Toy shops keep asking us for a proper doll's pram in the old coachbuilt style: a deep body that rides softly, big spoked wheels, a folding hood, a cover over the doll's legs and room underneath for shopping. It's for children from three to about seven. I expect 2,000 a year, and it has to leave the works for under 160 euros. We're a small metalwork and sewing shop. Assembly is by hand, and I won't pay more than 10,000 euros for any single tool.

It should take a 40 cm doll lying flat, weighing up to 2 kg, plus 1 kg of shopping. The grip should be 600 to 750 mm off the floor. With the hood up, the whole thing has to stay within 950 long, 500 wide and 950 high, and weigh no more than 10 kg empty. A small child must be able to turn it without lifting it, with no more than 40 N on the handle. Parents will put it in the car, so the wheels must come off without tools and leave no loose bits to lose.

It has to stand on a 10 degree slope without falling over, and it needs a parking brake that holds it there loaded and that the child can work. The handle and the brake control must each take 90 N in the direction they're worked. Toy safety rules apply. Trapped fingers worry me most: where moving things leave a gap a finger can enter, I want 12 mm or more. It'll be used on pavements, get wet and be put away damp, and nobody will ever oil it.

---

**What the brief comes down to**

I plan on 8.8 kg empty. With doll and shopping that is 11.8 kg, or 116 N. The centre of mass is about 350 mm up: 5 kg of carriage near 170 mm, and 6.8 kg of body, doll and shopping near 475 mm. On 10 degrees it shifts 350 · tan 10° = 62 mm, and the pram pulls downhill with 20 N. The strength case is 90 N down on the grip.

**1. Turning without steering gear**

A pivoting front axle is the obvious answer. At 20 degrees of lock, though, a 260 mm wheel swings its edge 130 · sin 20° = 44 mm sideways, into whatever stands beside it. I fix both axles and let the child press the handle down to lighten the small wheels.

The wheelbase then decides the effort. The rear axle is 100 mm behind the tub's middle and the grip 391 mm behind the axle, so lifting takes about 116 · 100 / 391 = 30 N. Wheels of 300 and 260 mm that did not overlap would need about 290 mm of wheelbase. With the rear axle 28 mm further back, the effort is 41 N, over the limit. So the wheelbase is 235 mm and the wheels overlap in side view. The large ones run outside, on planes 350 mm apart, and the small ones 284 mm apart. Between the 20 mm tyres that leaves 13 mm.

**2. A light tub from a cheap tool**

An injection mould for a tub 606 x 300 mm and 190 mm deep is far beyond the tool limit. Pressed steel fails on mass: about 0.4 m² of 0.8 mm sheet weighs 2.5 kg, against 0.9 kg for 2.2 mm plastic, which would bring the pram to 10.4 kg. I vacuum-form ASA, which stands sunlight and rain. It needs draft, round corners and one wall thickness, and it can't have bosses, so every screw in its wall goes into a rivet nut. A vinyl lining hides these and covers the trimmed rim. The mattress is 440 mm long, for the 40 cm doll.

**3. Hanging the tub**

Coil springs under the floor would need guides against sideways sway. Instead, two C-shaped leaves carry the tub on four links that slope up and outward, so its own weight brings it back to the middle. The leaves are 100 mm from the centre line at the bottom and 169 mm at the tips, so that the tub sinks between the links. Tips at 162 mm would leave only about 10 mm between links and tub; at 169 the links have 16 mm and their pins' ends over 12. The leaves lean out only above a height of 225 mm, because from 195 mm up they would leave the brake lever's handle about 8 mm, not 16.

The body draws each link with 31 N, and a doll adds 20 / (4 · sin 17.6°) = 17 N. That 48 N acts 219 mm from the saddle's outer rivet hole, where the 15 x 4 mm leaf has a section modulus of 28.8 mm³: 365 MPa. Mild steel would take a set, so the leaves are spring steel at 44 HRC. The axle brackets are riveted on, as welding would spoil the temper. The front ones are 13 mm wide, which leaves 12.5 mm beside the small hubs; the leaf's full 15 mm would leave 11.5.

**4. Wheels that come off, and cost little**

Nuts or split pins get lost. Each hub has a flat tab that a small spring holds in a groove round the axle. Pulling it 2 mm, at about 6 to 10 N, frees the wheel, and the tab stays in the hub.

Each wheel is a steel channel rim with 2 mm stainless spokes, 20 in a large wheel and 16 in a small one. The spokes come headed at the hub end, and are headed at the rim while a jig draws it aside; let go, it tightens them all to about 200 N. That saves 72 threaded nipples a pram. In a large wheel the spokes stand less than 12 mm apart out to 45 mm from the centre, so a flat plastic guard, 92 mm across, covers them on each side. The cap shuts in the outer guard, and three dimples in the flange's lip hold the inner one. All four wheels share one barrel, bushes, tab, cap and guard. The bushes are brass and acetal, which run dry on the 8 mm axle.

**5. A brake on the large wheels**

With the small wheels uphill on 10 degrees, they keep only (100 − 62) / 235 = 16% of the weight and would skid. The large wheels never keep less than (135 − 62) / 235 = 31%. So one 8 mm crossbar swings into both large treads, with about 30 N on each; 10 N of grip a tyre is needed. A lever with a 14 mm crank pushes it there and passes dead centre by 22 degrees, so it stays on. The lever's stop pin is 12 mm from its pivot, so the released bar stops 4 mm from the large tyres, too near for a finger to get in before the lever closes the gap, and about 13 mm from the small ones. A pin 14 mm out would let it swing to 9 mm from the large tyres and 6 from the small. The bar's path is set 4 mm into the treads, because play and give take about 3. The lever's bracket slides 5 mm in its slots to adjust this.

**6. Handle and hood within the length and height**

The handle arms are 14 x 1 mm steel tube. At the rear screw each carries 45 N · 211 mm, and with the sleeve's hole taken out the section modulus is 109 mm³: 87 MPa. The two screws are 65 mm apart, so the rear one takes about 190 N. A steel plate bonded inside the tub spreads this.

The hood has three steel bows. Two turn on pivots at the rim, and stays with a knuckle hold the cloth taut. The knuckle goes about 7 degrees past straight, so the cloth's own pull keeps it locked.

**Making**

- Tub and lining: vacuum-formed, trimmed and drilled or routed.
- Spoke guards: punched from 0.8 mm ASA sheet.
- Brackets, links, bows, brake lever: cut from flat and bent, with holes clear of the bends. Brake arms: cut and left flat.
- Axles, cross rods, ball nuts, posts: turned.
- Rims: rolled, butt-welded, drilled, then chromed.
- Flanges and caps: drawn.
- C-springs: cut, rolled round a form, hardened and tempered, then painted.
- Handle arms, stays, brake rod, basket wires: bent or pressed from tube, rod and wire.
- Tyres: pressed in two-part moulds.
- Latch bush, grip, lever tip, plaques: small moulds. Rosettes: die-cast zinc.
- Hood, apron, storm flap: laser-cut cloth, sewn in our own room.
- Bought: screws, dome nuts, washers, rivets, rivet nuts, press studs, piping cord.

**Assembly**

1. Weld the brackets to the axles and paint them. Rivet axles, eyes and brake shaft to the springs; add lever, rod and return spring.
2. Build each hub, lace the wheel, then fit spoke guards, latch bush, tab, spring, cap and tyre.
3. Rivet the cross rods under the tub, bond the backing plates, set the rivet nuts and stud sockets, and bond the plaques. Fit floor board, lining and mattress, and snap on the apron.
4. Sew the hood round its bows on the bench, then screw it and its stays to the tub.
5. Put the links on the rods, screw on the ball nuts, draw the springs in by hand and pin the links to them.
6. Slide on the wheels, clip the basket to the axles and screw on the handle.

**Check against the brief**

- Size: met, 822 x 420 x 859 mm with the hood up, against 950 x 500 x 950.
- Mass: 8.8 kg as drawn, which leaves 1.2 kg for the rollers and covers; to be weighed with them on.
- Grip height: met, 669 mm against 600 to 750.
- 40 cm doll: met, on a 440 mm mattress. Its 2 kg and the shopping: not shown; the leaves' fatigue at their rivet holes has to be worked out, and ride and basket tested.
- Turning under 40 N: about 30 N by calculation; to be tested, also with the rollers touching, as they must then skid sideways.
- Wheels off without tools or loose parts: met, with the brake off and the large wheels first.
- Standing on 10 degrees: 62 mm of shift against 100 mm to the nearer axle. The tub's swing uses some of the rest; to be tested both ways.
- Brake on 10 degrees: to be tested. With the large wheels uphill, the ground must give a friction of about 0.56. Wet paving may not; then the small wheels must be braked too. Releasing should take about 5 N at the lever; setting it is to be tried by a child.
- 90 N on the handle: missed. The arms (87 MPa, yield 235) and the rear axle (138 MPa, yield 355) take it, but the pram tips back long before that, at about 30 N loaded and 86 · 100 / 391 = 22 N empty, which is the price of easy turning. A child leaning on the grip could fall with it, so two small rollers must stand just off the ground behind the large wheels, far enough back to hold the empty pram against 90 N. That is more than (90 · 391 − 86 · 100) / (90 + 86) = 151 mm behind the rear axle, where they carry 176 N. How their arms lead those 27 Nm into the carriage, and still let the wheels slide off, has to be worked out. They'll also stop the small wheels from being tipped up a kerb, so a grown-up must lift the pram there, if you agree to that. Links and springs with the small wheels held down, and with the rollers on the ground under the full 90 N: to be tested. That force lifts the tub's front with 90 · 288 / 405 = 64 N against 29 N of weight, so a stop for it has to be worked out.
- 90 N on the brake lever: 129 MPa at its pivot hole the way it is worked; the bracket's grip in its slots is to be tested. The same force sideways would bend the 3 mm blade for good.
- 12 mm finger gaps: missed in places. The brake lever's handle and the links beside the tub keep it. The tyres (13 mm) and the small hubs beside their axle brackets (12.5 mm) do so as drawn, but hub play takes up to 0.9 and 0.5 mm and wobble more, so both gaps must be widened. Guards cover the spokes near their hubs. The released brake bar keeps about 13 mm from the small tyres and stops 4 mm from the large ones, too near for a finger; that it doesn't rub is to be tested. With the bracket slid 2.5 mm toward the handle, these gaps become about 9 and 7 mm, so its slots must be shortened. The lever closes on its stop pin, which needs a cover. The hood bows near their pivots and the stays where their knuckles close do not keep it. The bows' edges are mostly under cloth and must be rounded, which isn't drawn yet. Covers must keep fingers out of the bows' pivots, and how they make way as the hood folds has to be worked out. The stays can't be covered, as the child folds the hood by their finger levers; stays and levers must be bent to keep 12 mm apart outside wider knuckle plates, folded or locked, and these bends and plates have to be worked out.
- Toy safety rules, and wet use without oil: to be tested. The brass holds about 3% lead and must be changed for a lead-free one. In the hubs the axles' paint will wear off and the steel rust, so they must be stainless.
- 160 euros: not costed. The formed tub, headed spokes, shared hubs and standard fasteners serve it.
- Tool limit: not costed. The formed tub avoids the one large mould. Pram and tools must be priced before release.

Still to be agreed with you: a wheel without nipples can't be trued later, and the hubs have no seals.

The model below has none of the changes called for above, and I won't release it without them.

design.py (build123d, millimetres) builds the pieces and their assembly, and ends with product, the parts list, where each made piece names the folder of its shop programs. Part 1 of 2:

FILE: design.py
"""Coachbuilt doll's pram. The hood end, at -x, is the front; side -1 is the near side."""
from math import acos, asin, atan2, cos, degrees, hypot, pi, radians, sin, sqrt, tan

from build123d import *

X, Y, Z = Vector(1, 0, 0), Vector(0, 1, 0), Vector(0, 0, 1)
SIDES = (-1, 1)
ON_BASE = (Align.CENTER, Align.CENTER, Align.MIN)
WASHERS = {4: (4.3, 9, 0.8), 5: (5.3, 10, 1), 6: (6.4, 12, 1.6), 8: (8.4, 16, 1.6)}  # ISO 7089: bore, outside, thickness


def xz(x, z):
    return Vector(x, 0, z)


def way(angle):
    """The direction at this angle in side view."""
    return xz(cos(radians(angle)), sin(radians(angle)))


def slope(v):
    return degrees(atan2(v.Z, v.X))


def at(point, y=0, angle=0):
    """A place in side view, turned by angle."""
    return Pos(point + Y * y) * Rot(0, -angle, 0)


def facing(point, y, side, angle=0):
    """A place y from the middle, with z pointing out to that side."""
    return at(point, side * y, angle) * Rot(-90 * side, 0, 0)


# Wheels; heights along the hub count outward from the rim's middle
LARGE_R, SMALL_R, TYRE_D, TYRE_STRETCH = 150, 130, 20, 0.8
REAR_AXLE, FRONT_AXLE = xz(100, LARGE_R), xz(-135, SMALL_R)
REAR_Y, FRONT_Y = 175, 142
SPOKES = {LARGE_R: 20, SMALL_R: 16}
SPOKE_D, SPOKE_HEAD, SPOKE_HEAD_H, SPOKE_HOLE, SPOKE_Z, SPOKE_PHASE = 2, 3.6, 1.2, 2.6, 18.6, 15
SPOKE_STRETCH = 0.04  # about 200 N in each spoke, once the rim is out of the lacing jig
RIM_W, RIM_H, RIM_T, RIM_IN = 12, 6, 1, 23  # RIM_IN: from the tread to the rim's back
BARREL_D, BARREL_BORE, BARREL_L = 14, 12, 28
FLANGE_R, FLANGE_H, FLANGE_T, FLANGE_HOLE = 19.5, 9, 1, 12
CAP_T, CAP_RIM, CAP_TOP, CAP_DOME = 0.5, 20.5, 34.5, 32
GUARD_R, GUARD_Z, GUARD_T = 46, 19.6, 0.8  # beyond the guard the spokes stand 12 apart; it lies between them and the cap's rim
AXLE_D, AXLE_END, GROOVE_D, GROOVE_W, GROOVE_OUT, END_CHAMFER = 8, 29.5, 6, 2.5, 26.3, 0.7
THRUST_Z = -17.5  # the hub meets the axle's washer before the tab meets the groove's inner wall
BUSH_BORE, BUSH_FIT, BUSH_L, BUSH_SEAT, BUSH_DRAFT = 8.3, 12.1, 8, 7, 0.6
BUSH_COLLAR = (15, 2)
TAB_Z, TAB_T, TAB_W, TAB_NECK, TAB_PULL = 25.5, 1.2, 12, 9, 2
LATCH_BOTTOM, LATCH_TOP, LATCH_TAIL, LATCH_NOSE = 22.2, 27.8, -9, 16.5
POCKET_FROM, POCKET_TO, TAB_SPRING_D, TAB_WIRE, TONGUE = 6.5, 15, 4, 0.5, (2.5, 2)
WHEELS = [("Large", REAR_AXLE, LARGE_R, REAR_Y, -1, 135), ("Large", REAR_AXLE, LARGE_R, REAR_Y, 1, -45),
          ("Small", FRONT_AXLE, SMALL_R, FRONT_Y, -1, -93), ("Small", FRONT_AXLE, SMALL_R, FRONT_Y, 1, 20)]  # last: where the tab points

# Chassis
SPRING_W, SPRING_T, PLATE_T = 15, 4, 2
SPRING_Y, TIP_Y, SPLAY_FROM, SPLAY_TO = 100, 169, 225, 400  # the springs lean outward as they rise, so that the tub sinks between the links
RIVET_D, RIVET_HOLE = 4, 4.2
PIN_D, EYE_BORE, EYE_L, EYE_RIVET = 6, 6.4, 29, 18
ROD_D, CLIP_BORE = 8, 8.4
EYE_OUT, CLIP_OUT, LINK_PIN = EYE_BORE / 2 + PLATE_T, CLIP_BORE / 2 + PLATE_T, xz(260, 429)
REAR_EYE, FRONT_EYE = at(LINK_PIN, 0, -45), Rot(0, 0, 180) * at(LINK_PIN, 0, -26)
SADDLE_R, SADDLE_RIVET, SADDLE_ANGLE = 4.25, 25, 55
SPRING_LOW = REAR_AXLE.Z - AXLE_D / 2 + 2 * SADDLE_R + SPRING_T / 2
REAR_TIP, FRONT_TIP = ([(eye * Pos(x, 0, (EYE_BORE - SPRING_T) / 2)).position for x in (5.5, 37)] for eye in (REAR_EYE, FRONT_EYE))
SPRING_LINE = [*FRONT_TIP, xz(-322, 345), xz(-285, 240), xz(-187, 179), xz(-62, 160),
               xz(50, SPRING_LOW), xz(136, SPRING_LOW), xz(246, 214), xz(301, 316), *REAR_TIP[::-1]]
SPRING_RADII = [35, 115, 170, 70, 150, 400, 35, 150, 150, 38]
SPRING_SET = [0.2, 1, 2.1, 2.8, 3.3, 1.7, 2.8, 2.5, 1.3, 0.4]  # degrees that each bend closes under the links' pull of 31 N
HANGER_W, HANGER_RIVETS, HANGER_TOP, HANGER_BOTTOM = 13, (-41, 44), (-21, 22), (-14, 14)  # narrower than the spring, to leave a finger's room beside the small hub
LINK_T, LINK_WEB, LINK_IN, LINK_END, CURL_W = 1.5, 6.6, 8, 6.5, 12
LINK_GRIP = 2 * (LINK_IN + LINK_T) + 0.4
BALL_D, BALL_FACE, BALL_THREAD, ROD_STUD = 14, 9.5, 5, 7
BALL_NECK, BALL_FLATS = 10, (8, 4)  # behind the ball; across and along the spanner's flats
RELIEF_D, RELIEF_W, BALL_TAPPED, BALL_DRILLED = 3.9, 1.5, 8.4, 9.8


def on_spring(x):
    """The spring's middle plane at x, on its straights along the bottom."""
    a, b = next((a, b) for a, b in zip(SPRING_LINE[4:], SPRING_LINE[5:]) if b.X > x)
    return at(a + (b - a) * ((x - a.X) / (b.X - a.X)), 0, slope(b - a))


HANGER_SEAT, AXLE_SEAT, SHAFT_SEAT, LEVER_SEAT = (on_spring(x) * Pos(0, 0, k * SPRING_T / 2) for x, k in ((-126, -1), (REAR_AXLE.X, -1), (2, -1), (170, 1)))

# Brake, drawn on: the crank is past dead centre and the bar is pressed into the large tyres, which keep their load on a slope
SHAFT = (SHAFT_SEAT * Pos(0, 0, -SADDLE_R)).position
ARM_ANGLE, ARM_BAR, ARM_PIN, ARM_HOOK, ARM_R = 267, 110, 58, 28, 7  # 4 of bite, of which play and the chassis's give take 3
BAR, ROD_FOOT, HOOK = (SHAFT + way(ARM_ANGLE) * r for r in (ARM_BAR, -ARM_PIN, -ARM_HOOK))
BAR_L = 2 * REAR_Y + TYRE_D
BRAKE_T, BRACKET_L, BRACKET_H, BRACKET_SCREWS = 3, 42, 27, [(-12, -1), (12, -1)]
BRACKET_SLOT = 5  # the bracket slides so far along the spring, to set the bar's bite
BRACKET_SEATS = [LEVER_SEAT * Pos(x, SPRING_Y + y, BRAKE_T) for x, y in BRACKET_SCREWS]
LEVER_PIVOT = (LEVER_SEAT * Pos(0, 0, BRACKET_H)).position
LEVER_ANGLE, LEVER_L, LEVER_W, LEVER_TAIL, LEVER_JOGGLE = 94, 88, 12, 16, 12
CRANK_R, PAST_CENTRE, STOP_R = 14, 22, 12  # the stop lets the released bar go 4 from the large tyres
CRANK_ANGLE = slope(ROD_FOOT - LEVER_PIVOT) + PAST_CENTRE
CRANK_PIN = LEVER_PIVOT + way(CRANK_ANGLE) * CRANK_R
BRAKE_PIN_D, BRAKE_PIN_TAIL, LEVER_PIN_D, LEVER_PIN_TAIL, PLAY, PIN_PLAY = 5, 3.5, 6, 5, 0.2, 0.3
STOP_ANGLE = degrees(asin((LEVER_W + LEVER_PIN_D) / 2 / STOP_R))
STOP_PIN, LEVER_SWING = LEVER_PIVOT + way(LEVER_ANGLE + 180 + STOP_ANGLE) * STOP_R, 180 - 2 * STOP_ANGLE
BRAKE_ROD_D, BRAKE_ROD_FLAT, TIP_L, TIP_DEPTH = 5, 26, 20, 18
BRAKE_ARM_Y, ROD_GAP = SPRING_Y + SPRING_W / 2 + 1, 0.4 * BRAKE_ROD_D + 2 * PLAY
LEVER_Y, SHAFT_L = BRAKE_ARM_Y + BRAKE_T + ROD_GAP, 2 * (BRAKE_ARM_Y + BRAKE_T + 2)  # the rod lies between the far arm and the lever
RETURN_D, RETURN_WIRE, RETURN_Y = 8, 1, -112.5  # its hooks pass through the near arm and round the rear axle
RETURN_WAY = (REAR_AXLE - HOOK).normalized()
RETURN_ENDS = [HOOK + RETURN_WAY * ARM_R + Y * RETURN_Y, REAR_AXLE - RETURN_WAY * AXLE_D / 2 + Y * RETURN_Y]

# Basket
BASKET_X, BASKET_L, BASKET_W, BASKET_FLOOR, BASKET_TOP = -12, 452, 163, 181, 231  # to the middles of the upright wires
WIRE_D, RING_D, WIRE_BEND = 2.5, 3, 6
RIB_W, RIB_T = 3, 2  # the cross wires are rolled flat
SINK = 0.04  # welded wires sink into each other
LONG_WIRES, CROSS_WIRES, RINGS = [21 * (i - 3.5) for i in range(8)], (-200, 0, 200), (BASKET_TOP - 1.2, 207)
CARRIER_W, CARRIER_T, CARRIER_Y = 14, 1, SPRING_Y - SPRING_W / 2 - 0.8  # the springs keep it from sliding sideways

# Tub
TUB_L, TUB_W, TUB_TOP, TUB_WALL, TUB_EDGE, TUB_DRAFT = 606, 300, 578, 2.2, 12, 3
RIDGE_Z, RIDGE_STEP, BAND_DRAFT = 531, 1.4, 1
FLOOR_SEAT, FLOOR_SLOPE, CLIP_Y = xz(202, 417), 6, 120
TUB_LINE = [xz(0, 376), FLOOR_SEAT - way(FLOOR_SLOPE) * 67, FLOOR_SEAT + way(FLOOR_SLOPE) * 31, xz(300, 523), xz(300.4, 548)]
TUB_RADII = [380, 200, 60, 25]
CROSS_ROD = FLOOR_SEAT - way(FLOOR_SLOPE + 90) * CLIP_OUT
LINK_L = sqrt((LINK_PIN - CROSS_ROD).length ** 2 - (LINK_WEB - EYE_BORE / 2) ** 2)
LINK_ANGLE = slope(LINK_PIN - CROSS_ROD) + degrees(atan2(LINK_WEB - EYE_BORE / 2, LINK_L))
ROD_JOURNAL = CURL_W + 1  # the link runs between the rod's shoulder and the ball nut
ROD_SHOULDER = TIP_Y + ROD_JOURNAL / 2
NUT_Y, RIVET_NUTS = 150.5, {4: (0.8, 9, 4), 5: (1, 13.5, 6.5)}  # face; flange, length as set and unthreaded depth
BACKING, BACKING_T, BACKING_AT = (100, 30), 1.5, xz(240, 548)  # inside the wall, behind the handle's screws
BOARD_Z, BOARD_T, BOARD_W, LINING_T, MATTRESS_T = 452, 6, 256, 0.85, 12
LINING_RIM, LINING_FLOOR = (572, 268), (450, 254)
LINING_COLLAR, LINING_GLUE, LINING_LIFT = 13, 0.1, 0.6  # the collar is glued inside the wall, and the lip covers the rim
LINING_DEPTH, LINING_EDGE = TUB_TOP + LINING_LIFT - BOARD_Z - BOARD_T, (TUB_L, TUB_W, TUB_EDGE + 2)
PLAQUE_Z, PLAQUE, PLAQUE_FIELD, PLAQUE_T, BEZEL_W, BEZEL_T = 478, (46, 65), (35, 53), 2, 2.4, 1.2

# Handle
ARM_D, ARM_WALL, ARM_BEND, ARM_FLAT, ARM_HOLE, GRIP_HOLE = 14, 1, 55, 22, 5.5, 6.6
ARM_SCREWS, GRIP = (xz(215, 540), xz(280, 540)), xz(491, 669)
ARM_LINE = [ARM_SCREWS[0], xz(348, 540), xz(397, 685), GRIP]
ARM_Y = NUT_Y + WASHERS[5][2]
SLEEVE_D, SLEEVE_BORE, SLEEVE_HOLE, SLEEVE_L = 8, 5.6, 8.1, ARM_D + 0.5
SLEEVE_TOP = ARM_Y + SLEEVE_L
GRIP_D, GRIP_RIBS, GRIP_PITCH, CORE_D, CORE_STUD, CORE_RUNOUT = 22, 6, 9, 12, 10, 1.8

# Hood; angles count from the handle end
PIVOT, HOOD_Y, CLOTH_T = xz(-34, 558), 157, 1
HOOD_LINE = [xz(-319, 556), xz(-263, 793), xz(69, 858)]  # foot of the back, seam, crown
BACK_DROPS, FRONT_DROPS, HIP_SLOPE, HIP_R, SHOULDER_R = (10, 10), (10, 40), 20, 75, 15  # how far the cloth falls to its shoulders
BOW_W, BOW_T, LEAD_Y, LEAD_CRANK = 12, 2, 152, 12
CASING_T, CASING_L, CASING_AT = 0.5, 200, 190
SEAM_LAP, FOLD_R, FOLD_ROOT, HEM_HOLE = 6, 1.5, 5, 9.5
BOW_Y = HOOD_Y - CASING_T - BOW_T / 2
LEAD_ANGLE, MIDDLE_ANGLE, BASE_ANGLE = 74.5, slope(HOOD_LINE[1] - PIVOT), 177
HOOD_SCREW, POST_STEP, LEAD_POST = xz(-100, 553.5), 66, 137
LOWER_POST = HOOD_SCREW + way(BASE_ANGLE) * POST_STEP
UPPER_POST = PIVOT + way(LEAD_ANGLE) * LEAD_POST + way(LEAD_ANGLE - 90) * LEAD_CRANK
SCREW_HOLE, BUSH_HOLE, JOURNAL_D, JOURNAL_HOLE, POST_D = 4.5, 4.4, 6, 6.3, 9
STAY_D, POST_L, STAY_JOURNAL, STAY_EYE = 6, 14, 3, 12
POST_END = BOW_Y + BOW_T / 2 + POST_L
STAY_Y = POST_END - STAY_JOURNAL / 2
STAY_L, STAY_ANGLE = (UPPER_POST - LOWER_POST).length, slope(UPPER_POST - LOWER_POST)
KNUCKLE_AT, KNUCKLE_DROP, KNUCKLE_D, KNUCKLE_T = 115, 6.4, 26, 1.5  # the drop takes the knuckle past straight
KNUCKLE = LOWER_POST + way(STAY_ANGLE) * KNUCKLE_AT + way(STAY_ANGLE - 90) * KNUCKLE_DROP
FINGER_ROOT, FINGER_RISE, FINGER_ANGLE, FINGER_END, FINGER_PAD, STAY_BEND = 104.5, 16, 35, 46, 24, 12
ROSETTE_D, ROSETTE_H, PETALS = 29, 3.5, 10
ROSETTE_Y, KNUCKLE_COLLAR, WAVE_GAP = HOOD_Y + CLOTH_T + PLAY, 3.5, 0.7  # a wave washer presses the knuckle together
KNUCKLE_FLATS, STAY_HOLE = (10, KNUCKLE_COLLAR), 6.1  # the stay's play is half of what it gains at dead centre
KNUCKLE_IN, KNUCKLE_OUT, KNUCKLE_L = STAY_Y - STAY_D / 2 - KNUCKLE_T, STAY_Y + STAY_D / 2 + KNUCKLE_T, STAY_D + 2 * KNUCKLE_T + WAVE_GAP
MIDDLE_FOLD, HOOD_FOLD = 39, 97.8  # each bow then lies on the one before it


def knuckle_angle(fold):
    a, b = (KNUCKLE - LOWER_POST).length, (KNUCKLE - UPPER_POST).length
    span = ((UPPER_POST - PIVOT).rotate(Axis.Y, -fold) + PIVOT - LOWER_POST).length
    return degrees(acos((a * a + b * b - span * span) / (2 * a * b)))


KNUCKLE_FOLD = round(360 - knuckle_angle(0) - knuckle_angle(HOOD_FOLD), 1)

# Apron
APRON_FRONT, APRON_HEM, APRON_GAP, APRON_BEND = -19, 545.5, 0.6, 2
APRON_TOP, APRON_X, APRON_Y = (v + APRON_GAP + CLOTH_T for v in (TUB_TOP + LINING_T, TUB_L / 2, TUB_W / 2))  # outside
STUD, STUD_D, STUD_HOLE, PIPING_D = xz(1, 553), 14, 6, 2.5
FLAP_W, FLAP_ROLL, FLAP_END, LOOP_X, LOOP_W, LOOP_DROP, LOOP_R = 298, 11, 57, 50, 9, 7, 1.6
LOOP_Y = APRON_Y + PIPING_D + CLOTH_T / 2
HOOP_L, HOOP_H, HOOP_D, HOOP_TILT = 14, 10, 1.5, 45  # with the flap up it hooks over the dome nut inside the hood


# ---------------------------------------------------------------- stock shapes
def line(points, radii, close=False):
    """Straights with round corners."""
    with BuildLine() as path:
        FilletPolyline(points, radius=radii, close=close)
    return path.wire()


def strip(path, thickness, width, across=Y):
    with BuildPart() as p:
        with BuildSketch(Plane(path @ 0, x_dir=across, z_dir=path % 0)):
            Rectangle(width, thickness)
        sweep(path=path)
    return p.part


def wire(path, d, wall=0):
    with BuildPart() as p:
        with BuildSketch(Plane(path @ 0, z_dir=path % 0)):
            Circle(d / 2)
            if wall:
                Circle(d / 2 - wall, mode=Mode.SUBTRACT)
        sweep(path=path)
    return p.part


def curled(length, radius):
    """A straight that comes in along -x and curls three quarters round the origin."""
    with BuildLine(Plane.XZ) as path:
        Line((length, radius), (0, radius))
        CenterArc((0, 0), radius, 90, 270)
    return path.wire()


def flat_size(d, wall=0):
    """Thickness and width of a tube's or rod's pressed end."""
    return (2 * wall, pi * (d - wall) / 2 + wall) if wall else (0.4 * d, 1.96 * d)


def pressed_end(d, length, hole=0, wall=0):
    """The tip is at the origin, the stock lies along +x, and the flat is thin along z; a tube is pressed to its +z side."""
    thick, wide = flat_size(d, wall)
    lift = (d - thick) / 2 if wall else 0
    with BuildPart() as p:
        for skin, mode in [(0, Mode.ADD)] + [(wall - 0.05, Mode.SUBTRACT)] * bool(wall):
            with BuildSketch(Plane.YZ.offset(length)), Locations((0, lift)):
                RectangleRounded(wide - 2 * skin, thick - 2 * skin, 0.04)
            with BuildSketch(Plane.YZ.offset(length + 1.2 * d)):
                size = d - 2 * skin - 0.2
                RectangleRounded(size, size, size / 2 - 0.05)
            loft(ruled=True, mode=mode)
        with BuildSketch(Plane.XY.offset(lift)) as flat:
            Rectangle(length, wide, align=(Align.MIN, Align.CENTER))
            if hole:
                fillet(flat.vertices().group_by(Axis.X)[0], wide / 2 - 0.1)
                with Locations((wide / 2, 0)):
                    Circle(hole / 2, mode=Mode.SUBTRACT)
        extrude(amount=thick / 2, both=True)
    return p.part


def pressed_rod(path, d, start=None, end=None, wall=0):
    """Rod or tube with pressed ends, each (length, hole, the flat's normal)."""
    a, b = ((e[0] + 1.2 * d) / path.length if e else 0 for e in (start, end))
    with BuildPart() as p:
        add(wire(path.trim(a, 1 - b), d, wall))
        for e, tip, inward in ((start, path @ 0, path % 0), (end, path @ 1, -(path % 1))):
            if e:
                add(Plane(tip, x_dir=inward, z_dir=e[2]) * pressed_end(d, e[0], e[1], wall))
    return p.part


def turned(*steps, bore=0, start=0):
    """Diameters and lengths, one after the other along z."""
    with BuildPart() as p:
        for d, length in steps:
            with Locations((0, 0, start)):
                Cylinder(d / 2, length, align=ON_BASE)
            start += length
        if bore:
            Hole(bore / 2)
    return p.part


def shaft(*steps):
    """A turned rod, alike at both ends: diameters and lengths from its middle."""
    with BuildPart() as p:
        add(turned(*steps))
        chamfer(p.edges().sort_by(Axis.Z)[-1], END_CHAMFER)
        mirror(about=Plane.XY)
    return p.part


def spanner_flats(across, height):
    """What is cut away from a round to leave two flats."""
    with BuildPart() as p, Locations((0, across), (0, -across)):
        Box(2 * across, across, height, align=ON_BASE)
    return p.part


def dome(d, height):
    with BuildPart() as p:
        with BuildSketch(Plane.XZ):
            with BuildLine():
                Polyline((0, height), (0, 0), (d / 2, 0), (d / 2, 0.5))
                TangentArc((0, height), (d / 2, 0.5), tangent=(1, 0))
            make_face()
        revolve()
    return p.part


# ---------------------------------------------------------------- wheels
def spoke_places(radius):
    """Each spoke's place in its wheel: z runs from its head in the hub to its head in the rim."""
    hub, rim = xz(FLANGE_R - FLANGE_T / 2, SPOKE_Z), xz(radius - RIM_IN + RIM_T / 2, 0)
    lean = -slope(rim - hub)
    seat = (RIM_T / 2 + SPOKE_HEAD / 2 * sin(radians(lean))) / cos(radians(lean)) - SPOKE_STRETCH / 2
    first = Pos(hub - way(-lean) * seat) * Rot(0, 90 + lean, 0)
    count = SPOKES[radius]
    return [Rot(0, 0, 360 * i / count) * Rot(180 * (i % 2), 0, 0) * first for i in range(count)], (rim - hub).length + 2 * seat


def make_spoke(radius):
    return turned((SPOKE_HEAD, SPOKE_HEAD_H), (SPOKE_D, spoke_places(radius)[1]), (SPOKE_HEAD, SPOKE_HEAD_H), start=-SPOKE_HEAD_H)

def make_rim(radius):
    """A channel hoop, butt-welded between two spokes and dressed flush."""
    back = radius - RIM_IN
    with BuildPart() as p:
        with BuildSketch(Plane.XZ):
            with Locations((back + RIM_H / 2, 0)):
                Rectangle(RIM_H, RIM_W)
            with Locations((back + RIM_H / 2 + RIM_T, 0)):
                Rectangle(RIM_H, RIM_W - 2 * RIM_T, mode=Mode.SUBTRACT)
        revolve()
        with PolarLocations(back, SPOKES[radius]):
            Cylinder(SPOKE_HOLE / 2, 4 * RIM_T, rotation=(0, 90, 0), mode=Mode.SUBTRACT)
    return p.part


def make_tyre(radius):
    """Solid rubber, stretched over the rim; its foot fills the channel and is cemented to floor and walls."""
    shoulder = radius - RIM_IN + RIM_H
    with BuildPart() as p:
        with BuildSketch(Plane.XZ):
            with Locations((radius - TYRE_D / 2, 0)):
                Circle(TYRE_D / 2)
            split(bisect_by=Plane.YZ.offset(shoulder))
            with Locations((shoulder, 0)):
                Rectangle(RIM_H - RIM_T + TYRE_STRETCH, RIM_W - 2 * RIM_T, align=(Align.MAX, Align.CENTER))
        revolve()
    return p.part


def make_barrel():
    """A strut that keeps the flanges spread against the pull of the spokes."""
    return turned((BARREL_D, BARREL_L), bore=BARREL_BORE, start=-BARREL_L / 2)


def flange_form(inset, height=FLANGE_H):
    with BuildPart() as p:
        with Locations((0, 0, inset)):
            Cylinder(FLANGE_R - inset, height - inset, align=ON_BASE)
        fillet(p.edges().sort_by(Axis.Z)[0], 3 * FLANGE_T - inset)
    return p.part


def make_flange(radius):
    with BuildPart() as p:
        add(flange_form(0))
        add(flange_form(FLANGE_T), mode=Mode.SUBTRACT)
        Hole(FLANGE_HOLE / 2)
        with Locations((0, 0, SPOKE_Z - BARREL_L / 2)), PolarLocations(FLANGE_R, SPOKES[radius] // 2):
            Cylinder(SPOKE_HOLE / 2, 6 * FLANGE_T, rotation=(0, 90, 0), mode=Mode.SUBTRACT)
    return p.part


def drafted(d, top, depth, draft):
    """A round that runs down from top and narrows by the draft."""
    return Pos(0, 0, top - depth) * Cone(d / 2 - depth * tan(radians(draft)), d / 2, depth, align=ON_BASE, mode=Mode.PRIVATE)

def make_bush():
    """Its collar lies on the flange's floor, at z = 0; the seat is knurled to grip in the barrel."""
    with BuildPart() as p:
        add(turned((BUSH_FIT, BUSH_L), BUSH_COLLAR, bore=BUSH_BORE, start=-BUSH_L))
        chamfer(p.edges().group_by(Axis.Z)[0].sort_by(SortBy.RADIUS)[-1], END_CHAMFER)
    return p.part


def tab_tunnel(tail=LATCH_TAIL - 1):
    """The tab's way through the latch bush, with a trough for its spring."""
    with BuildPart() as p:
        with Locations((tail, 0, TAB_Z)):
            Box(LATCH_NOSE + 1 - tail, TAB_W + 0.3, TAB_T + 0.3, align=(Align.MIN, Align.CENTER, Align.CENTER))
            Box(POCKET_TO - tail, TAB_SPRING_D + 0.3, TAB_SPRING_D / 2 + 0.1, align=(Align.MIN, Align.CENTER, Align.MAX))
    return p.part


def make_latch_bush():
    """The outer bush, whose head guides the release tab and seats its spring."""
    floor = BARREL_L / 2 + FLANGE_T
    with BuildPart() as p:
        add(turned((BUSH_FIT, BUSH_SEAT), start=floor - BUSH_SEAT))
        add(drafted(BUSH_FIT, floor - BUSH_SEAT, BUSH_L - BUSH_SEAT, 20))
        with Locations((0, 0, floor)):
            Cone(6.8, 7, LATCH_BOTTOM - floor, align=ON_BASE)
        with BuildSketch(Plane.XY.offset(LATCH_BOTTOM)), Locations(((LATCH_NOSE + LATCH_TAIL) / 2, 0)):
            RectangleRounded(LATCH_NOSE - LATCH_TAIL, TAB_W + 3.6, 1.5)
        extrude(amount=LATCH_TOP - LATCH_BOTTOM, taper=1)
        Hole(BUSH_BORE / 2)
        add(drafted(BUSH_BORE, LATCH_BOTTOM, LATCH_BOTTOM, -BUSH_DRAFT), mode=Mode.SUBTRACT)
        add(tab_tunnel(), mode=Mode.SUBTRACT)
        with BuildSketch(Plane.XY.offset(TAB_Z)), Locations(((POCKET_FROM + POCKET_TO) / 2 - 0.25, 0)):
            Rectangle(POCKET_TO - POCKET_FROM + 0.5, TAB_SPRING_D + 0.3)
        extrude(amount=6, taper=-1, mode=Mode.SUBTRACT)
    return p.part


def make_tab():
    """At rest the outer edge of its slot lies in the axle's groove; pulled, its shoulders meet the cap."""
    slot, shoulder = AXLE_D + 0.4, sqrt(FLANGE_R ** 2 - TAB_W ** 2 / 4) - TAB_PULL
    with BuildPart() as p:
        add(strip(line([xz(-10, 0), xz(27, 0), xz(27, 0) + way(35) * 8], 4.5 * TAB_T), TAB_T, TAB_W))
        with BuildSketch():
            with Locations((shoulder, TAB_NECK / 2 + 2), (shoulder, -TAB_NECK / 2 - 2)):
                RectangleRounded(30, 4, 0.6, align=(Align.MIN, Align.CENTER))
            with Locations((GROOVE_D / 2, 0)):
                SlotOverall(slot + TAB_PULL, slot, align=(Align.MAX, Align.CENTER))
            with Locations((POCKET_FROM, 0)):
                RectangleRounded(POCKET_TO - POCKET_FROM + 0.5, TAB_SPRING_D + 1, 0.2, align=(Align.MIN, Align.CENTER))
                RectangleRounded(2 * TONGUE[0], TONGUE[1], 0.6, mode=Mode.SUBTRACT)  # stands inside the spring
        extrude(amount=10, both=True, mode=Mode.SUBTRACT)
    return p.part


def make_coil(d, wire_d, length):
    return turned((d, length), bore=d - 2 * wire_d)


def make_tab_spring():
    return make_coil(TAB_SPRING_D, TAB_WIRE, POCKET_TO - POCKET_FROM)


def cap_form(skin, rim=CAP_RIM):
    with BuildPart() as p:
        with Locations((0, 0, rim)):
            Cylinder(FLANGE_R + skin, 40, align=ON_BASE)
        with Locations((0, 0, CAP_TOP - CAP_DOME)):
            Sphere(CAP_DOME + skin, mode=Mode.INTERSECT)
        fillet(p.edges().filter_by(GeomType.CIRCLE).filter_by(lambda e: e.is_closed).sort_by(Axis.Z)[-1], 3 + skin)
    return p.part


def make_spoke_guard():
    """A flat ring round the flange, which keeps fingers out of the spokes near the hub."""
    return turned((2 * GUARD_R, GUARD_T), bore=2 * FLANGE_R)


def make_cap():
    with BuildPart() as p:
        add(cap_form(CAP_T))
        add(cap_form(0), mode=Mode.SUBTRACT)
        with Locations((FLANGE_R, 0, TAB_Z + TAB_T)):
            Box(6, TAB_NECK + 0.6, 10, align=(Align.CENTER, Align.CENTER, Align.MAX), mode=Mode.SUBTRACT)
    return p.part


# ---------------------------------------------------------------- chassis
def axle_steps(y):
    return (AXLE_D, y + GROOVE_OUT - GROOVE_W), (GROOVE_D, GROOVE_W), (AXLE_D, AXLE_END - GROOVE_OUT)


def make_front_axle():
    return shaft(*axle_steps(FRONT_Y))


def make_rear_axle():
    return shaft(*axle_steps(REAR_Y))


def eye_places():
    """The eyes on the four spring tips, and the clips under the tub: rear pair first."""
    return ([Pos(Y * s * TIP_Y) * eye for eye in (REAR_EYE, FRONT_EYE) for s in SIDES],
            [Pos(Y * s * CLIP_Y) * Rot(0, 0, turn) * at(CROSS_ROD, 0, FLOOR_SLOPE) * Rot(0, 0, 180) for turn in (0, 180) for s in SIDES])


def spring_rivets(side):
    """The top of each rivet through one spring: eyes, hanger, axle saddle and brake saddle."""
    y = side * SPRING_Y
    return ([eye * Pos(EYE_RIVET, 0, EYE_OUT) for eye in eye_places()[0][side > 0::2]]
            + [HANGER_SEAT * Pos(x, y, SPRING_T) for x in HANGER_RIVETS]
            + [seat * Pos(k * SADDLE_RIVET, y, SPRING_T) for seat in (AXLE_SEAT, SHAFT_SEAT) for k in (-1, 1)])


def make_c_spring(side):  # the outward lean is cut into the blank's outline
    """One leaf from tip to tip, as it stands under the body's weight."""
    lean = [(SPRING_Y, 100), (SPRING_Y, SPLAY_FROM), (TIP_Y, SPLAY_TO), (TIP_Y, 500)]
    with BuildPart() as room:
        with BuildSketch(Plane.YZ):
            Polygon([(side * y + k * SPRING_W / 2, z) for k in (1, -1) for y, z in lean[::k]], align=None)
        extrude(amount=400, both=True)
    middle = Shell.extrude(line(SPRING_LINE, SPRING_RADII), Y * side * 2 * TIP_Y)
    face = Shell((middle & room.part).faces())
    with BuildPart() as p:
        add(Solid.thicken(face, SPRING_T / 2))
        add(Solid.thicken(face, -SPRING_T / 2))
        with Locations(spring_rivets(side) + BRACKET_SEATS * (side > 0)):
            Hole(RIVET_HOLE / 2, depth=8)
    return p.part


def make_eye(bore=EYE_BORE):
    with BuildPart() as p:
        add(strip(curled(EYE_L, (bore + PLATE_T) / 2), PLATE_T, SPRING_W))
        with Locations((EYE_RIVET, 0)):
            Hole(RIVET_HOLE / 2)
    return p.part


def make_hanger():
    """A stirrup under the spring; the front axle is welded on its floor."""
    foot, floor = -PLATE_T / 2, (HANGER_SEAT.inverse() * Pos(FRONT_AXLE)).position - Z * (AXLE_D + PLATE_T) / 2
    points = [xz(HANGER_RIVETS[0] - 8, foot), xz(HANGER_TOP[0], foot), floor + X * HANGER_BOTTOM[0],
              floor + X * HANGER_BOTTOM[1], xz(HANGER_TOP[1], foot), xz(HANGER_RIVETS[1] + 8, foot)]
    with BuildPart() as p:
        add(strip(line(points, [4, 7, 7, 4]), PLATE_T, HANGER_W))
        with Locations([(x, 0) for x in HANGER_RIVETS]):
            Hole(RIVET_HOLE / 2)
    return p.part


def make_saddle():
    """Carries the rear axle, or the brake's shaft, under the spring."""
    foot, seat = -PLATE_T / 2, SADDLE_R + PLATE_T / 2
    keel = -SADDLE_R - seat / cos(radians(SADDLE_ANGLE))
    mouth, end = (foot - keel) / tan(radians(SADDLE_ANGLE)), SADDLE_RIVET + 8
    with BuildPart() as p:
        add(strip(line([xz(-end, foot), xz(-mouth, foot), xz(0, keel), xz(mouth, foot), xz(end, foot)], [3, seat, 3]), PLATE_T, SPRING_W))
        with Locations((-SADDLE_RIVET, 0), (SADDLE_RIVET, 0)):
            Hole(RIVET_HOLE / 2)
    return p.part


def make_link():
    """A tapered channel that straddles the spring's eye; its web curls round the cross rod."""
    web, side, neck = LINK_WEB + LINK_T / 2, LINK_IN + LINK_T / 2, 9 - LINK_L
    with BuildPart() as p:
        add(strip(line([(0, -side, -8), (0, -side, web), (0, side, web), (0, side, -8)], 1.5 * LINK_T), LINK_T, 2 * LINK_L, X))
        with BuildSketch(Plane.XZ) as flank:
            Polygon((neck, 9), (neck, 2), (LINK_END, -LINK_END - 1.2), (LINK_END, 9), align=None)
            fillet(flank.vertices().sort_by(Axis.Y)[0], LINK_END)
            Circle(JOURNAL_HOLE / 2, mode=Mode.SUBTRACT)
        extrude(amount=20, both=True, mode=Mode.INTERSECT)
        with Locations((-LINK_L, 0, LINK_WEB - EYE_BORE / 2)):
            add(strip(curled(9, (EYE_BORE + LINK_T) / 2), LINK_T, CURL_W))
    return p.part


def make_pin(d, grip, tail, tail_grip, head, head_h, upset):
    """A dome-headed pin: the shank runs down from z = 0, and its tail is upset after fitting."""
    end = (1.5 * tail, 0.3 * tail) if upset else (tail, 0.3 * tail * 1.5 ** 2)
    with BuildPart() as p:
        add(turned(end, (tail, tail_grip), (d, grip), start=-grip - tail_grip - end[1]))
        add(dome(head, head_h))
    return p.part


def make_link_pin(upset=True):
    """A washer is riveted against its shoulder, so that the link is not pinched."""
    return make_pin(PIN_D, LINK_GRIP, 4.2, WASHERS[4][2], 11, 4, upset)


def make_cross_rod():
    return shaft((ROD_D, ROD_SHOULDER - ROD_JOURNAL), (PIN_D, ROD_JOURNAL), (RELIEF_D, RELIEF_W), (BALL_THREAD, ROD_STUD - RELIEF_W))


def make_ball_nut():
    with BuildPart() as p:
        with Locations((0, 0, BALL_FACE)):
            Sphere(BALL_D / 2)
        Cylinder(BALL_NECK / 2, BALL_FACE, align=ON_BASE)
        add(spanner_flats(*BALL_FLATS), mode=Mode.SUBTRACT)
        add(turned((BALL_THREAD, BALL_TAPPED), (4.2, BALL_DRILLED - BALL_TAPPED)), mode=Mode.SUBTRACT)
        with Locations((0, 0, BALL_DRILLED)):
            Cone(2.1, 0, 0.75, align=ON_BASE, mode=Mode.SUBTRACT)
    return p.part


# ---------------------------------------------------------------- brake
def make_brake_shaft():
    return turned((AXLE_D, SHAFT_L), start=-SHAFT_L / 2)


def make_brake_bar():
    return shaft((AXLE_D, BAR_L / 2))


def make_brake_arm(tail):
    """Hangs from the shaft to the bar; its tail rises to the rod's pin or the spring's hook."""
    with BuildPart() as p:
        with BuildSketch():
            with Locations(((ARM_BAR - tail) / 2, 0)):
                SlotCenterToCenter(ARM_BAR + tail, 2 * ARM_R)
            with Locations((0, 0), (ARM_BAR, 0)):
                Circle(AXLE_D / 2 + 0.1, mode=Mode.SUBTRACT)
            with Locations((-tail, 0)):
                Circle(BRAKE_PIN_TAIL / 2 + 0.05, mode=Mode.SUBTRACT)
        extrude(amount=BRAKE_T)
    return p.part


def make_lever_bracket():
    """Its foot lies on the far spring; the upright carries the lever's pivot and stop."""
    face, foot = LEVER_Y - SPRING_Y - PLAY - BRAKE_T / 2, BRAKE_T / 2
    stop = (LEVER_SEAT.inverse() * Pos(STOP_PIN)).position
    with BuildPart() as p:
        add(strip(line([(0, -SPRING_W / 2, foot), (0, face, foot), (0, face, 2 * BRACKET_H)], 2 * BRAKE_T), BRAKE_T, BRACKET_L, X))
        with BuildSketch(Plane.XZ) as upright:
            half = BRACKET_L / 2
            Polygon((-half, -1), (half, -1), (half, 12), (13, 15), (7, BRACKET_H + 7), (-7, BRACKET_H + 7), (-7, 15), (-half, 12), align=None)
            fillet(upright.vertices().group_by(Axis.Y)[-1], 6)
            with Locations((0, BRACKET_H), (stop.X, stop.Z)):
                Circle(LEVER_PIN_TAIL / 2 + 0.05, mode=Mode.SUBTRACT)
        extrude(amount=20, both=True, mode=Mode.INTERSECT)
        with BuildSketch(), Locations(BRACKET_SCREWS):
            SlotCenterToCenter(BRACKET_SLOT, SCREW_HOLE)
        extrude(amount=BRAKE_T, mode=Mode.SUBTRACT)
    return p.part


def make_lever():
    """A bell crank, joggled to clear the spring. Its tail meets the stop when on, its handle when off."""
    mid, crank = BRAKE_T / 2, CRANK_ANGLE - LEVER_ANGLE
    with BuildPart() as p:
        add(strip(line([(-30, mid), (22, mid), (44, mid + LEVER_JOGGLE), (LEVER_L, mid + LEVER_JOGGLE)], 2 * BRAKE_T), BRAKE_T, 50, Z))
        with BuildSketch(Plane.XZ):
            with Locations((-LEVER_TAIL, 0)):
                RectangleRounded(LEVER_TAIL + LEVER_L, LEVER_W, 2, align=(Align.MIN, Align.CENTER))
            with PolarLocations(CRANK_R / 2, 1, crank):
                SlotCenterToCenter(CRANK_R, LEVER_W)
            with Locations((LEVER_L - 10, 0)):  # barbs hold the tip
                Polygon((0, -LEVER_W / 2 - 0.6), (4, -LEVER_W / 2), (4, LEVER_W / 2), (0, LEVER_W / 2 + 0.6), align=None)
            Circle((LEVER_PIN_D + PIN_PLAY) / 2, mode=Mode.SUBTRACT)
            with PolarLocations(CRANK_R, 1, crank):
                Circle(BRAKE_PIN_TAIL / 2 + 0.05, mode=Mode.SUBTRACT)
        extrude(amount=30, both=True, mode=Mode.INTERSECT)
    return p.part


def make_lever_tip():
    with BuildPart() as p:
        with BuildSketch():
            RectangleRounded(LEVER_W + 4, BRAKE_T + 4, 2.5)
        extrude(amount=TIP_L, taper=1)
        fillet(p.edges().group_by(Axis.Z)[-1], 1.8)
        with BuildSketch():
            Rectangle(LEVER_W, BRAKE_T)
        extrude(amount=TIP_DEPTH, taper=0.6, mode=Mode.SUBTRACT)
    return p.part


def brake_rod_path():
    end = flat_size(BRAKE_ROD_D)[1] / 2
    return Wire([Edge.make_line(xz(-end, 0), xz((CRANK_PIN - ROD_FOOT).length + end, 0))])


def make_brake_rod():
    eye = (BRAKE_ROD_FLAT, BRAKE_PIN_D + PIN_PLAY, Y)
    return pressed_rod(brake_rod_path(), BRAKE_ROD_D, eye, eye)


def make_brake_pin(upset=True):
    return make_pin(BRAKE_PIN_D, ROD_GAP, BRAKE_PIN_TAIL, BRAKE_T, 9, 2.2, upset)


def make_lever_pin(upset=True):
    return make_pin(LEVER_PIN_D, BRAKE_T + 2 * PLAY, LEVER_PIN_TAIL, BRAKE_T, 10, 2.4, upset)


def make_return_spring():
    return make_coil(RETURN_D, RETURN_WIRE, (RETURN_ENDS[1] - RETURN_ENDS[0]).length)


# ---------------------------------------------------------------- basket
def u_path(length, height):
    return line([xz(-length / 2, height), xz(-length / 2, 0), xz(length / 2, 0), xz(length / 2, height)], WIRE_BEND)


def long_wire_path():
    return u_path(BASKET_L, BASKET_TOP - BASKET_FLOOR)


def cross_wire_path():
    return u_path(BASKET_W, BASKET_TOP - BASKET_FLOOR + (WIRE_D + RIB_T) / 2)


def ring_path(length, width, radius):
    """A frame whose ends meet in the middle of a long side."""
    x, y = length / 2, width / 2
    return line([(0.05, -y), (x, -y), (x, y), (-x, y), (-x, -y), (-0.05, -y)], radius)


def basket_ring_path():
    return ring_path(BASKET_L + WIRE_D + RING_D - 2 * SINK, BASKET_W + RIB_T + RING_D, WIRE_BEND)


def make_long_wire():
    return wire(long_wire_path(), WIRE_D)


def make_cross_wire():
    return strip(cross_wire_path(), RIB_T, RIB_W)


def make_basket_ring():
    """Both its ends are welded to the middle cross wire."""
    return wire(basket_ring_path(), RING_D)


def make_carrier(axle):
    """A bridge under the basket; two sprung fingers on each leg click under the axle."""
    top, r = BASKET_FLOOR - (WIRE_D + CARRIER_T) / 2 - axle.Z, AXLE_D / 2 + 0.05
    with BuildPart() as p:
        add(strip(line([(0, -CARRIER_Y, -8), (0, -CARRIER_Y, top), (0, CARRIER_Y, top), (0, CARRIER_Y, -8)], 4.5 * CARRIER_T), CARRIER_T, CARRIER_W, X))
        with BuildSketch(Plane.XZ):
            Polygon((0, -9), (r + 1, -9), (r - 0.5, -3.5), (r - 0.5, 0), (0, 0), align=None)
            mirror(about=Plane.YZ)
            Circle(r)
            with Locations((r - 0.8, 10.5), (0.8 - r, 10.5)):
                SlotOverall(23, 1.6, rotation=90)
        extrude(amount=100, both=True, mode=Mode.SUBTRACT)
    return p.part


# ---------------------------------------------------------------- tub
def band_y(z):
    return TUB_W / 2 - (TUB_TOP - z) * tan(radians(BAND_DRAFT))


def wall_y(z):
    return band_y(RIDGE_Z) - RIDGE_STEP - (RIDGE_Z - z) * tan(radians(TUB_DRAFT))

def tub_form(inset, top=TUB_TOP):
    """The tub's outside, or the same shape inset by the wall."""
    profile = [xz(-v.X, v.Z) for v in TUB_LINE[:0:-1]] + TUB_LINE
    low, high = TUB_LINE[0].Z, TUB_LINE[-1].Z
    with BuildPart() as p:
        with BuildSketch(Plane.XZ):
            make_face(line([(v.X, v.Z) for v in profile], [0, *TUB_RADII[:0:-1], *TUB_RADII, 0], close=True).edges())
            if inset:
                offset(amount=-inset)
        extrude(amount=TUB_W, both=True)
        with BuildSketch(Plane.YZ):
            Polygon([(k * (wall_y(z) - inset), z) for k in (1, -1) for z in (low, high + 1)[::k]], align=None)
        extrude(amount=TUB_L, both=True, mode=Mode.INTERSECT)
        fillet([e for e in p.edges() if abs(e.center().Y) > 100 and e.center().Z < high - 5], TUB_EDGE - inset)
        for z, step in ((RIDGE_Z - 5, 3.5), (RIDGE_Z + 1, 0), (top, 0)):  # the band round the rim
            back = TUB_W / 2 - band_y(z) + step + inset
            with BuildSketch(Plane.XY.offset(z + inset * (z < top) / 4)):
                RectangleRounded(TUB_L - 2 * back, TUB_W - 2 * back, TUB_EDGE + 2 - back)
        loft(ruled=True)
    return p.part


def tub_holes():
    """Place and diameter of each hole; z points out of the tub."""
    wall = [(p, 7) for p in ARM_SCREWS] + [(p, 6) for p in (PIVOT, HOOD_SCREW, LOWER_POST)] + [(STUD, STUD_HOLE)]
    return ([(facing(p, band_y(p.Z), s), d) for s in SIDES for p, d in wall]
            + [(clip * Pos(EYE_RIVET, 0, CLIP_OUT) * Rot(180, 0, 0), RIVET_HOLE) for clip in eye_places()[1]])


def make_tub():
    with BuildPart() as p:
        add(tub_form(0))
        add(tub_form(TUB_WALL, TUB_TOP + 1), mode=Mode.SUBTRACT)
        for place, d in tub_holes():
            with Locations(place):
                Hole(d / 2, depth=5)
    return p.part


def make_backing_plate():
    """Bonded inside the wall; the handle's rivet nuts are set against it."""
    with BuildPart() as p:
        with BuildSketch(Plane.XZ):
            RectangleRounded(*BACKING, 4)
            with Locations([(v.X - BACKING_AT.X, v.Z - BACKING_AT.Z) for v in ARM_SCREWS]):
                Circle(3.6, mode=Mode.SUBTRACT)
        extrude(amount=BACKING_T / 2, both=True)
    return p.part

def make_board():
    """Rests on the tub's sloping ends."""
    a, b = TUB_LINE[2:4]
    end = a.X + (BOARD_Z - a.Z) / tan(radians(slope(b - a))) - TUB_WALL / sin(radians(slope(b - a)))
    with BuildPart() as p:
        with BuildSketch():
            RectangleRounded(2 * end, BOARD_W, 10)
        extrude(amount=BOARD_T)
    return p.part


def lining_form(inset):
    """The lining's underside, or its show side: a tray, a ledge, a collar and a lip; z = 0 on the board."""
    ledge, top = LINING_DEPTH - LINING_COLLAR + inset, LINING_DEPTH + inset
    with BuildPart() as p:
        for z, (length, width) in ((inset, LINING_FLOOR), (ledge, LINING_RIM)):
            with BuildSketch(Plane.XY.offset(z)):
                RectangleRounded(length - 1.4 * inset, width - 2 * inset, 20 - inset)
        loft(ruled=True)
        fillet(p.edges().group_by(Axis.Z)[0], 10 - inset)
        for z in (ledge, top):
            back = TUB_W / 2 - band_y(BOARD_Z + BOARD_T + z) + TUB_WALL + LINING_GLUE + inset
            with BuildSketch(Plane.XY.offset(z)):
                RectangleRounded(TUB_L - 2 * back, TUB_W - 2 * back, LINING_EDGE[2] - back)
        loft(ruled=True)
        with Locations((0, 0, top)):
            Box(TUB_L + 40, TUB_W + 40, 10, align=ON_BASE)
        for level, ring, radius in ((1, 0, 3 + inset), (2, 0, 1 + inset), (1, -1, 2.5 - inset)):
            fillet(p.faces().filter_by(Plane.XY).sort_by(Axis.Z)[level].wires().sort_by(SortBy.LENGTH)[ring].edges(), radius)
    return p.part


def make_lining():
    with BuildPart() as p:
        add(lining_form(0))
        add(lining_form(LINING_T), mode=Mode.SUBTRACT)
        with BuildSketch():
            RectangleRounded(*LINING_EDGE)
        extrude(amount=LINING_DEPTH + 5, mode=Mode.INTERSECT)
    return p.part


def make_mattress():
    with BuildPart() as p:
        with BuildSketch():
            RectangleRounded(LINING_FLOOR[0] - 10, LINING_FLOOR[1] - 16, 20)
        extrude(amount=MATTRESS_T)
    return p.part


def make_plaque():
    """A mound with a raised oval field."""
    with BuildPart() as p:
        for (w, h), z, thick, slant in ((PLAQUE, 0, 0.8, 0), (PLAQUE, 0.8, PLAQUE_T - 0.8, 2), (PLAQUE_FIELD, PLAQUE_T, 1, 0.3)):
            with BuildSketch(Plane.XY.offset(z)):
                Ellipse(w / 2, h / 2)
            with BuildSketch(Plane.XY.offset(z + thick)):
                Ellipse(w / 2 - slant, h / 2 - slant)
            loft()
    return p.part


def make_bezel():
    w, h = (v / 2 + 0.15 for v in PLAQUE_FIELD)
    with BuildPart() as p:
        with BuildSketch():
            Ellipse(w + BEZEL_W, h + BEZEL_W)
            Ellipse(w, h, mode=Mode.SUBTRACT)
        extrude(amount=BEZEL_T)
    return p.part


# ---------------------------------------------------------------- handle
def arm_path():
    points, end = [p - ARM_LINE[0] for p in ARM_LINE], flat_size(ARM_D, ARM_WALL)[1] / 2
    return line([points[0] - X * end, *points[1:3], points[3] + (points[3] - points[2]).normalized() * end], ARM_BEND)


def make_handle_arm(side):
    """Both ends are pressed flat toward the tub."""
    with BuildPart() as p:
        add(pressed_rod(arm_path(), ARM_D, (ARM_FLAT, ARM_HOLE, Y * -side), (ARM_FLAT + 2, GRIP_HOLE, Y * -side), ARM_WALL))
        with Locations(facing(ARM_SCREWS[1] - ARM_SCREWS[0], 0, side)):
            Hole(SLEEVE_HOLE / 2)
    return p.part


def make_arm_sleeve():
    """Brazed through both walls of the tube; the screw clamps it on the washer."""
    return turned((SLEEVE_D, SLEEVE_L), bore=SLEEVE_BORE, start=-SLEEVE_L)


def make_grip_core():
    return shaft((CORE_D, ARM_Y), (6, CORE_STUD))


def make_grip():
    """Moulded on the core: a smooth middle, and ribs toward each tapered end."""
    r, end, taper = GRIP_D / 2, ARM_Y - 1, 12
    with BuildPart() as p:
        with BuildSketch(Plane.XZ):
            Polygon((CORE_D / 2, 0), (r, 0), (r, end - taper), (r - 3, end), (CORE_D / 2, end), align=None)
            with Locations([(r + 2, end - taper - 4 - GRIP_PITCH * i) for i in range(GRIP_RIBS)]):
                Circle(3.2, mode=Mode.SUBTRACT)
            mirror(about=Plane.XZ)
        revolve()
    return p.part


# ---------------------------------------------------------------- hood
def hem(skew):
    """Cloth turned in round a bow, which leans from it by skew, and sewn down behind it."""
    deep, down = 4 + BOW_W * sin(radians(skew)), -CLOTH_T - 0.05
    return [xz(-0.5, 0), xz(-0.5 - deep * tan(radians(skew)), -deep), xz(-BOW_W - 4, -deep), xz(-BOW_W - 5 - deep, down), xz(-BOW_W - 5 - deep - SEAM_LAP, down)]


def lap(skew):
    """Cloth that steps up onto the back panel, and follows it over the ridge."""
    turn = (slope(HOOD_LINE[1] - HOOD_LINE[0]) - slope(HOOD_LINE[2] - HOOD_LINE[1])) * (skew > 1)
    ridge = xz(FOLD_R * tan(radians(turn / 2)), CLOTH_T)
    return [xz(0.8 - FOLD_ROOT, 0), xz(-1.5, CLOTH_T), *[ridge] * bool(turn), ridge + way(-turn) * SEAM_LAP]


def hood_panel(a, b, drops, cuts, allowances):
    """Cloth over the line a to b, which falls away by the drops to each side; cuts: point and angle of the way to keep.
    allowances: for the first cuts, the fold and its distance from the pivot. They are clipped at the curves."""
    length, frame = (b - a).length, at(a, 0, slope(b - a))
    with BuildPart() as room:
        with Locations((length / 2, 0, 0)):
            Box(length + 16, 2 * HOOD_Y, 800, align=(Align.CENTER, Align.CENTER, Align.MAX))
        for s in SIDES:
            split(bisect_by=Plane((0, s * HOOD_Y, -drops[0]), z_dir=((drops[1] - drops[0]) / length, s * tan(radians(HIP_SLOPE)), 1)), keep=Keep.BOTTOM)
        for radius, low, high in ((HIP_R, -1, 1), (SHOULDER_R, -50, -5)):
            fillet([e for e in room.edges() if e.length > length and 20 < abs(e.center().Y) and low < e.center().Z < high and (low > -5 or abs(e.center().Y) > HOOD_Y - 0.1)], radius)
    with BuildPart() as inside:
        add(frame * room.part)
        for point, angle in cuts:
            split(bisect_by=Plane(point, z_dir=way(angle)))
    skin = [f for f in inside.faces() if all(f.normal_at().dot(way(angle)) > -0.999 for _, angle in cuts)]
    with BuildPart() as p:
        add(Solid.thicken(Shell(skin), CLOTH_T))
        for (point, angle), (fold, clear) in zip(cuts, allowances):
            for normal, edge in [(f.normal_at(), e) for f in skin if f.geom_type == GeomType.PLANE for e in f.edges() if e.length > 30]:
                low, high = sorted((edge @ 0, edge @ 1), key=lambda v: (v - PIVOT).length)
                if all(abs((v - point).dot(way(angle))) < 0.01 for v in (low, high)):
                    along, clip = (high - low).normalized(), min(12, edge.length / 10)
                    low, high = low + along * max(clip, clear - (xz(low.X, low.Z) - PIVOT).length), high - along * clip
                    lean, length = normal.dot(way(angle)), (high - low).length
                    with Locations(Plane((low + high + normal * CLOTH_T) / 2, x_dir=normal * lean - way(angle), z_dir=normal)):
                        Box(2 * FOLD_ROOT, length + 1, 2 * CLOTH_T, mode=Mode.SUBTRACT)
                        add(strip(line([xz(-FOLD_ROOT, 0), *fold(degrees(asin(lean)))], FOLD_R), CLOTH_T, length))
    return p.part


def post_holes(*points):
    """Through the cloth for the posts, and wider through the hem behind it."""
    return [facing(point, 0, 1) * turned((d, 2 * y), start=-y) for point in points for d, y in ((JOURNAL_HOLE, 2 * HOOD_Y), (HEM_HOLE, HOOD_Y - 1))]


def make_back_panel():
    edge = HOOD_SCREW - way(BASE_ANGLE - 90) * (BOW_W / 2 + 1.5)
    with BuildPart() as p:
        add(hood_panel(*HOOD_LINE[:2], BACK_DROPS, [(edge, BASE_ANGLE - 90), (PIVOT, MIDDLE_ANGLE + 90), (PIVOT - X * 9, 165)], [(hem, 55)]))
        add(post_holes(HOOD_SCREW, LOWER_POST), mode=Mode.SUBTRACT)
    return p.part


def make_front_panel():
    """Its hem is sewn with the leading bow 3 short of locked, so that the stays stretch the cover."""
    edge = PIVOT + way(LEAD_ANGLE - 90) * (LEAD_CRANK + BOW_W / 2 + 1)
    with BuildPart() as p:
        add(hood_panel(*HOOD_LINE[1:], FRONT_DROPS, [(edge, LEAD_ANGLE + 90), (PIVOT, MIDDLE_ANGLE - 90), (PIVOT + Z * 9, 105)], [(hem, 80), (lap, 22)]))
        add(post_holes(UPPER_POST), mode=Mode.SUBTRACT)
    return p.part


def make_bow(start, angle, panel, drops, legs, holes, crank=0):
    """Strip with its legs along x. Its edge through start lies against the panel; legs: x and y of their middle plane."""
    a, b = panel
    normal, run, fall = way(slope(b - a) + 90), (b - a).normalized(), (drops[1] - drops[0]) / (b - a).length
    top = (a - start).dot(normal) / way(angle).dot(normal)
    drop = drops[0] + fall * (start + way(angle) * top - a).dot(run)
    shoulder, hip = top - drop / way(angle).dot(normal + run * fall), HOOD_Y - 1 - drop / tan(radians(HIP_SLOPE))
    half, radii = [*legs, (shoulder - BOW_T / 2, legs[-1][1]), (top - BOW_T / 2, hip)], [3] * (len(legs) - 1) + [18, HIP_R - 10]
    with BuildPart() as p:
        add(strip(line([(x, -y) for x, y in half] + half[::-1], radii + radii[::-1]), BOW_T, 4 * BOW_W, Z))
        with BuildSketch(Plane.XZ):
            with BuildLine():
                FilletPolyline((0, 0), (26, -crank), (400, -crank), radius=20 * bool(crank))
            trace(line_width=BOW_W)
            Circle(BOW_W / 2)
            for x, d in holes:
                with Locations((x, -crank * (x > 0))):
                    Circle(d / 2, mode=Mode.SUBTRACT)
        extrude(amount=2 * HOOD_Y, both=True, mode=Mode.INTERSECT)
    return p.part


def make_base_bow():
    return make_bow(HOOD_SCREW + way(BASE_ANGLE - 90) * BOW_W / 2, BASE_ANGLE, HOOD_LINE[:2], BACK_DROPS,
                    [(-BOW_W, BOW_Y)], [(0, SCREW_HOLE), (POST_STEP, SCREW_HOLE)])
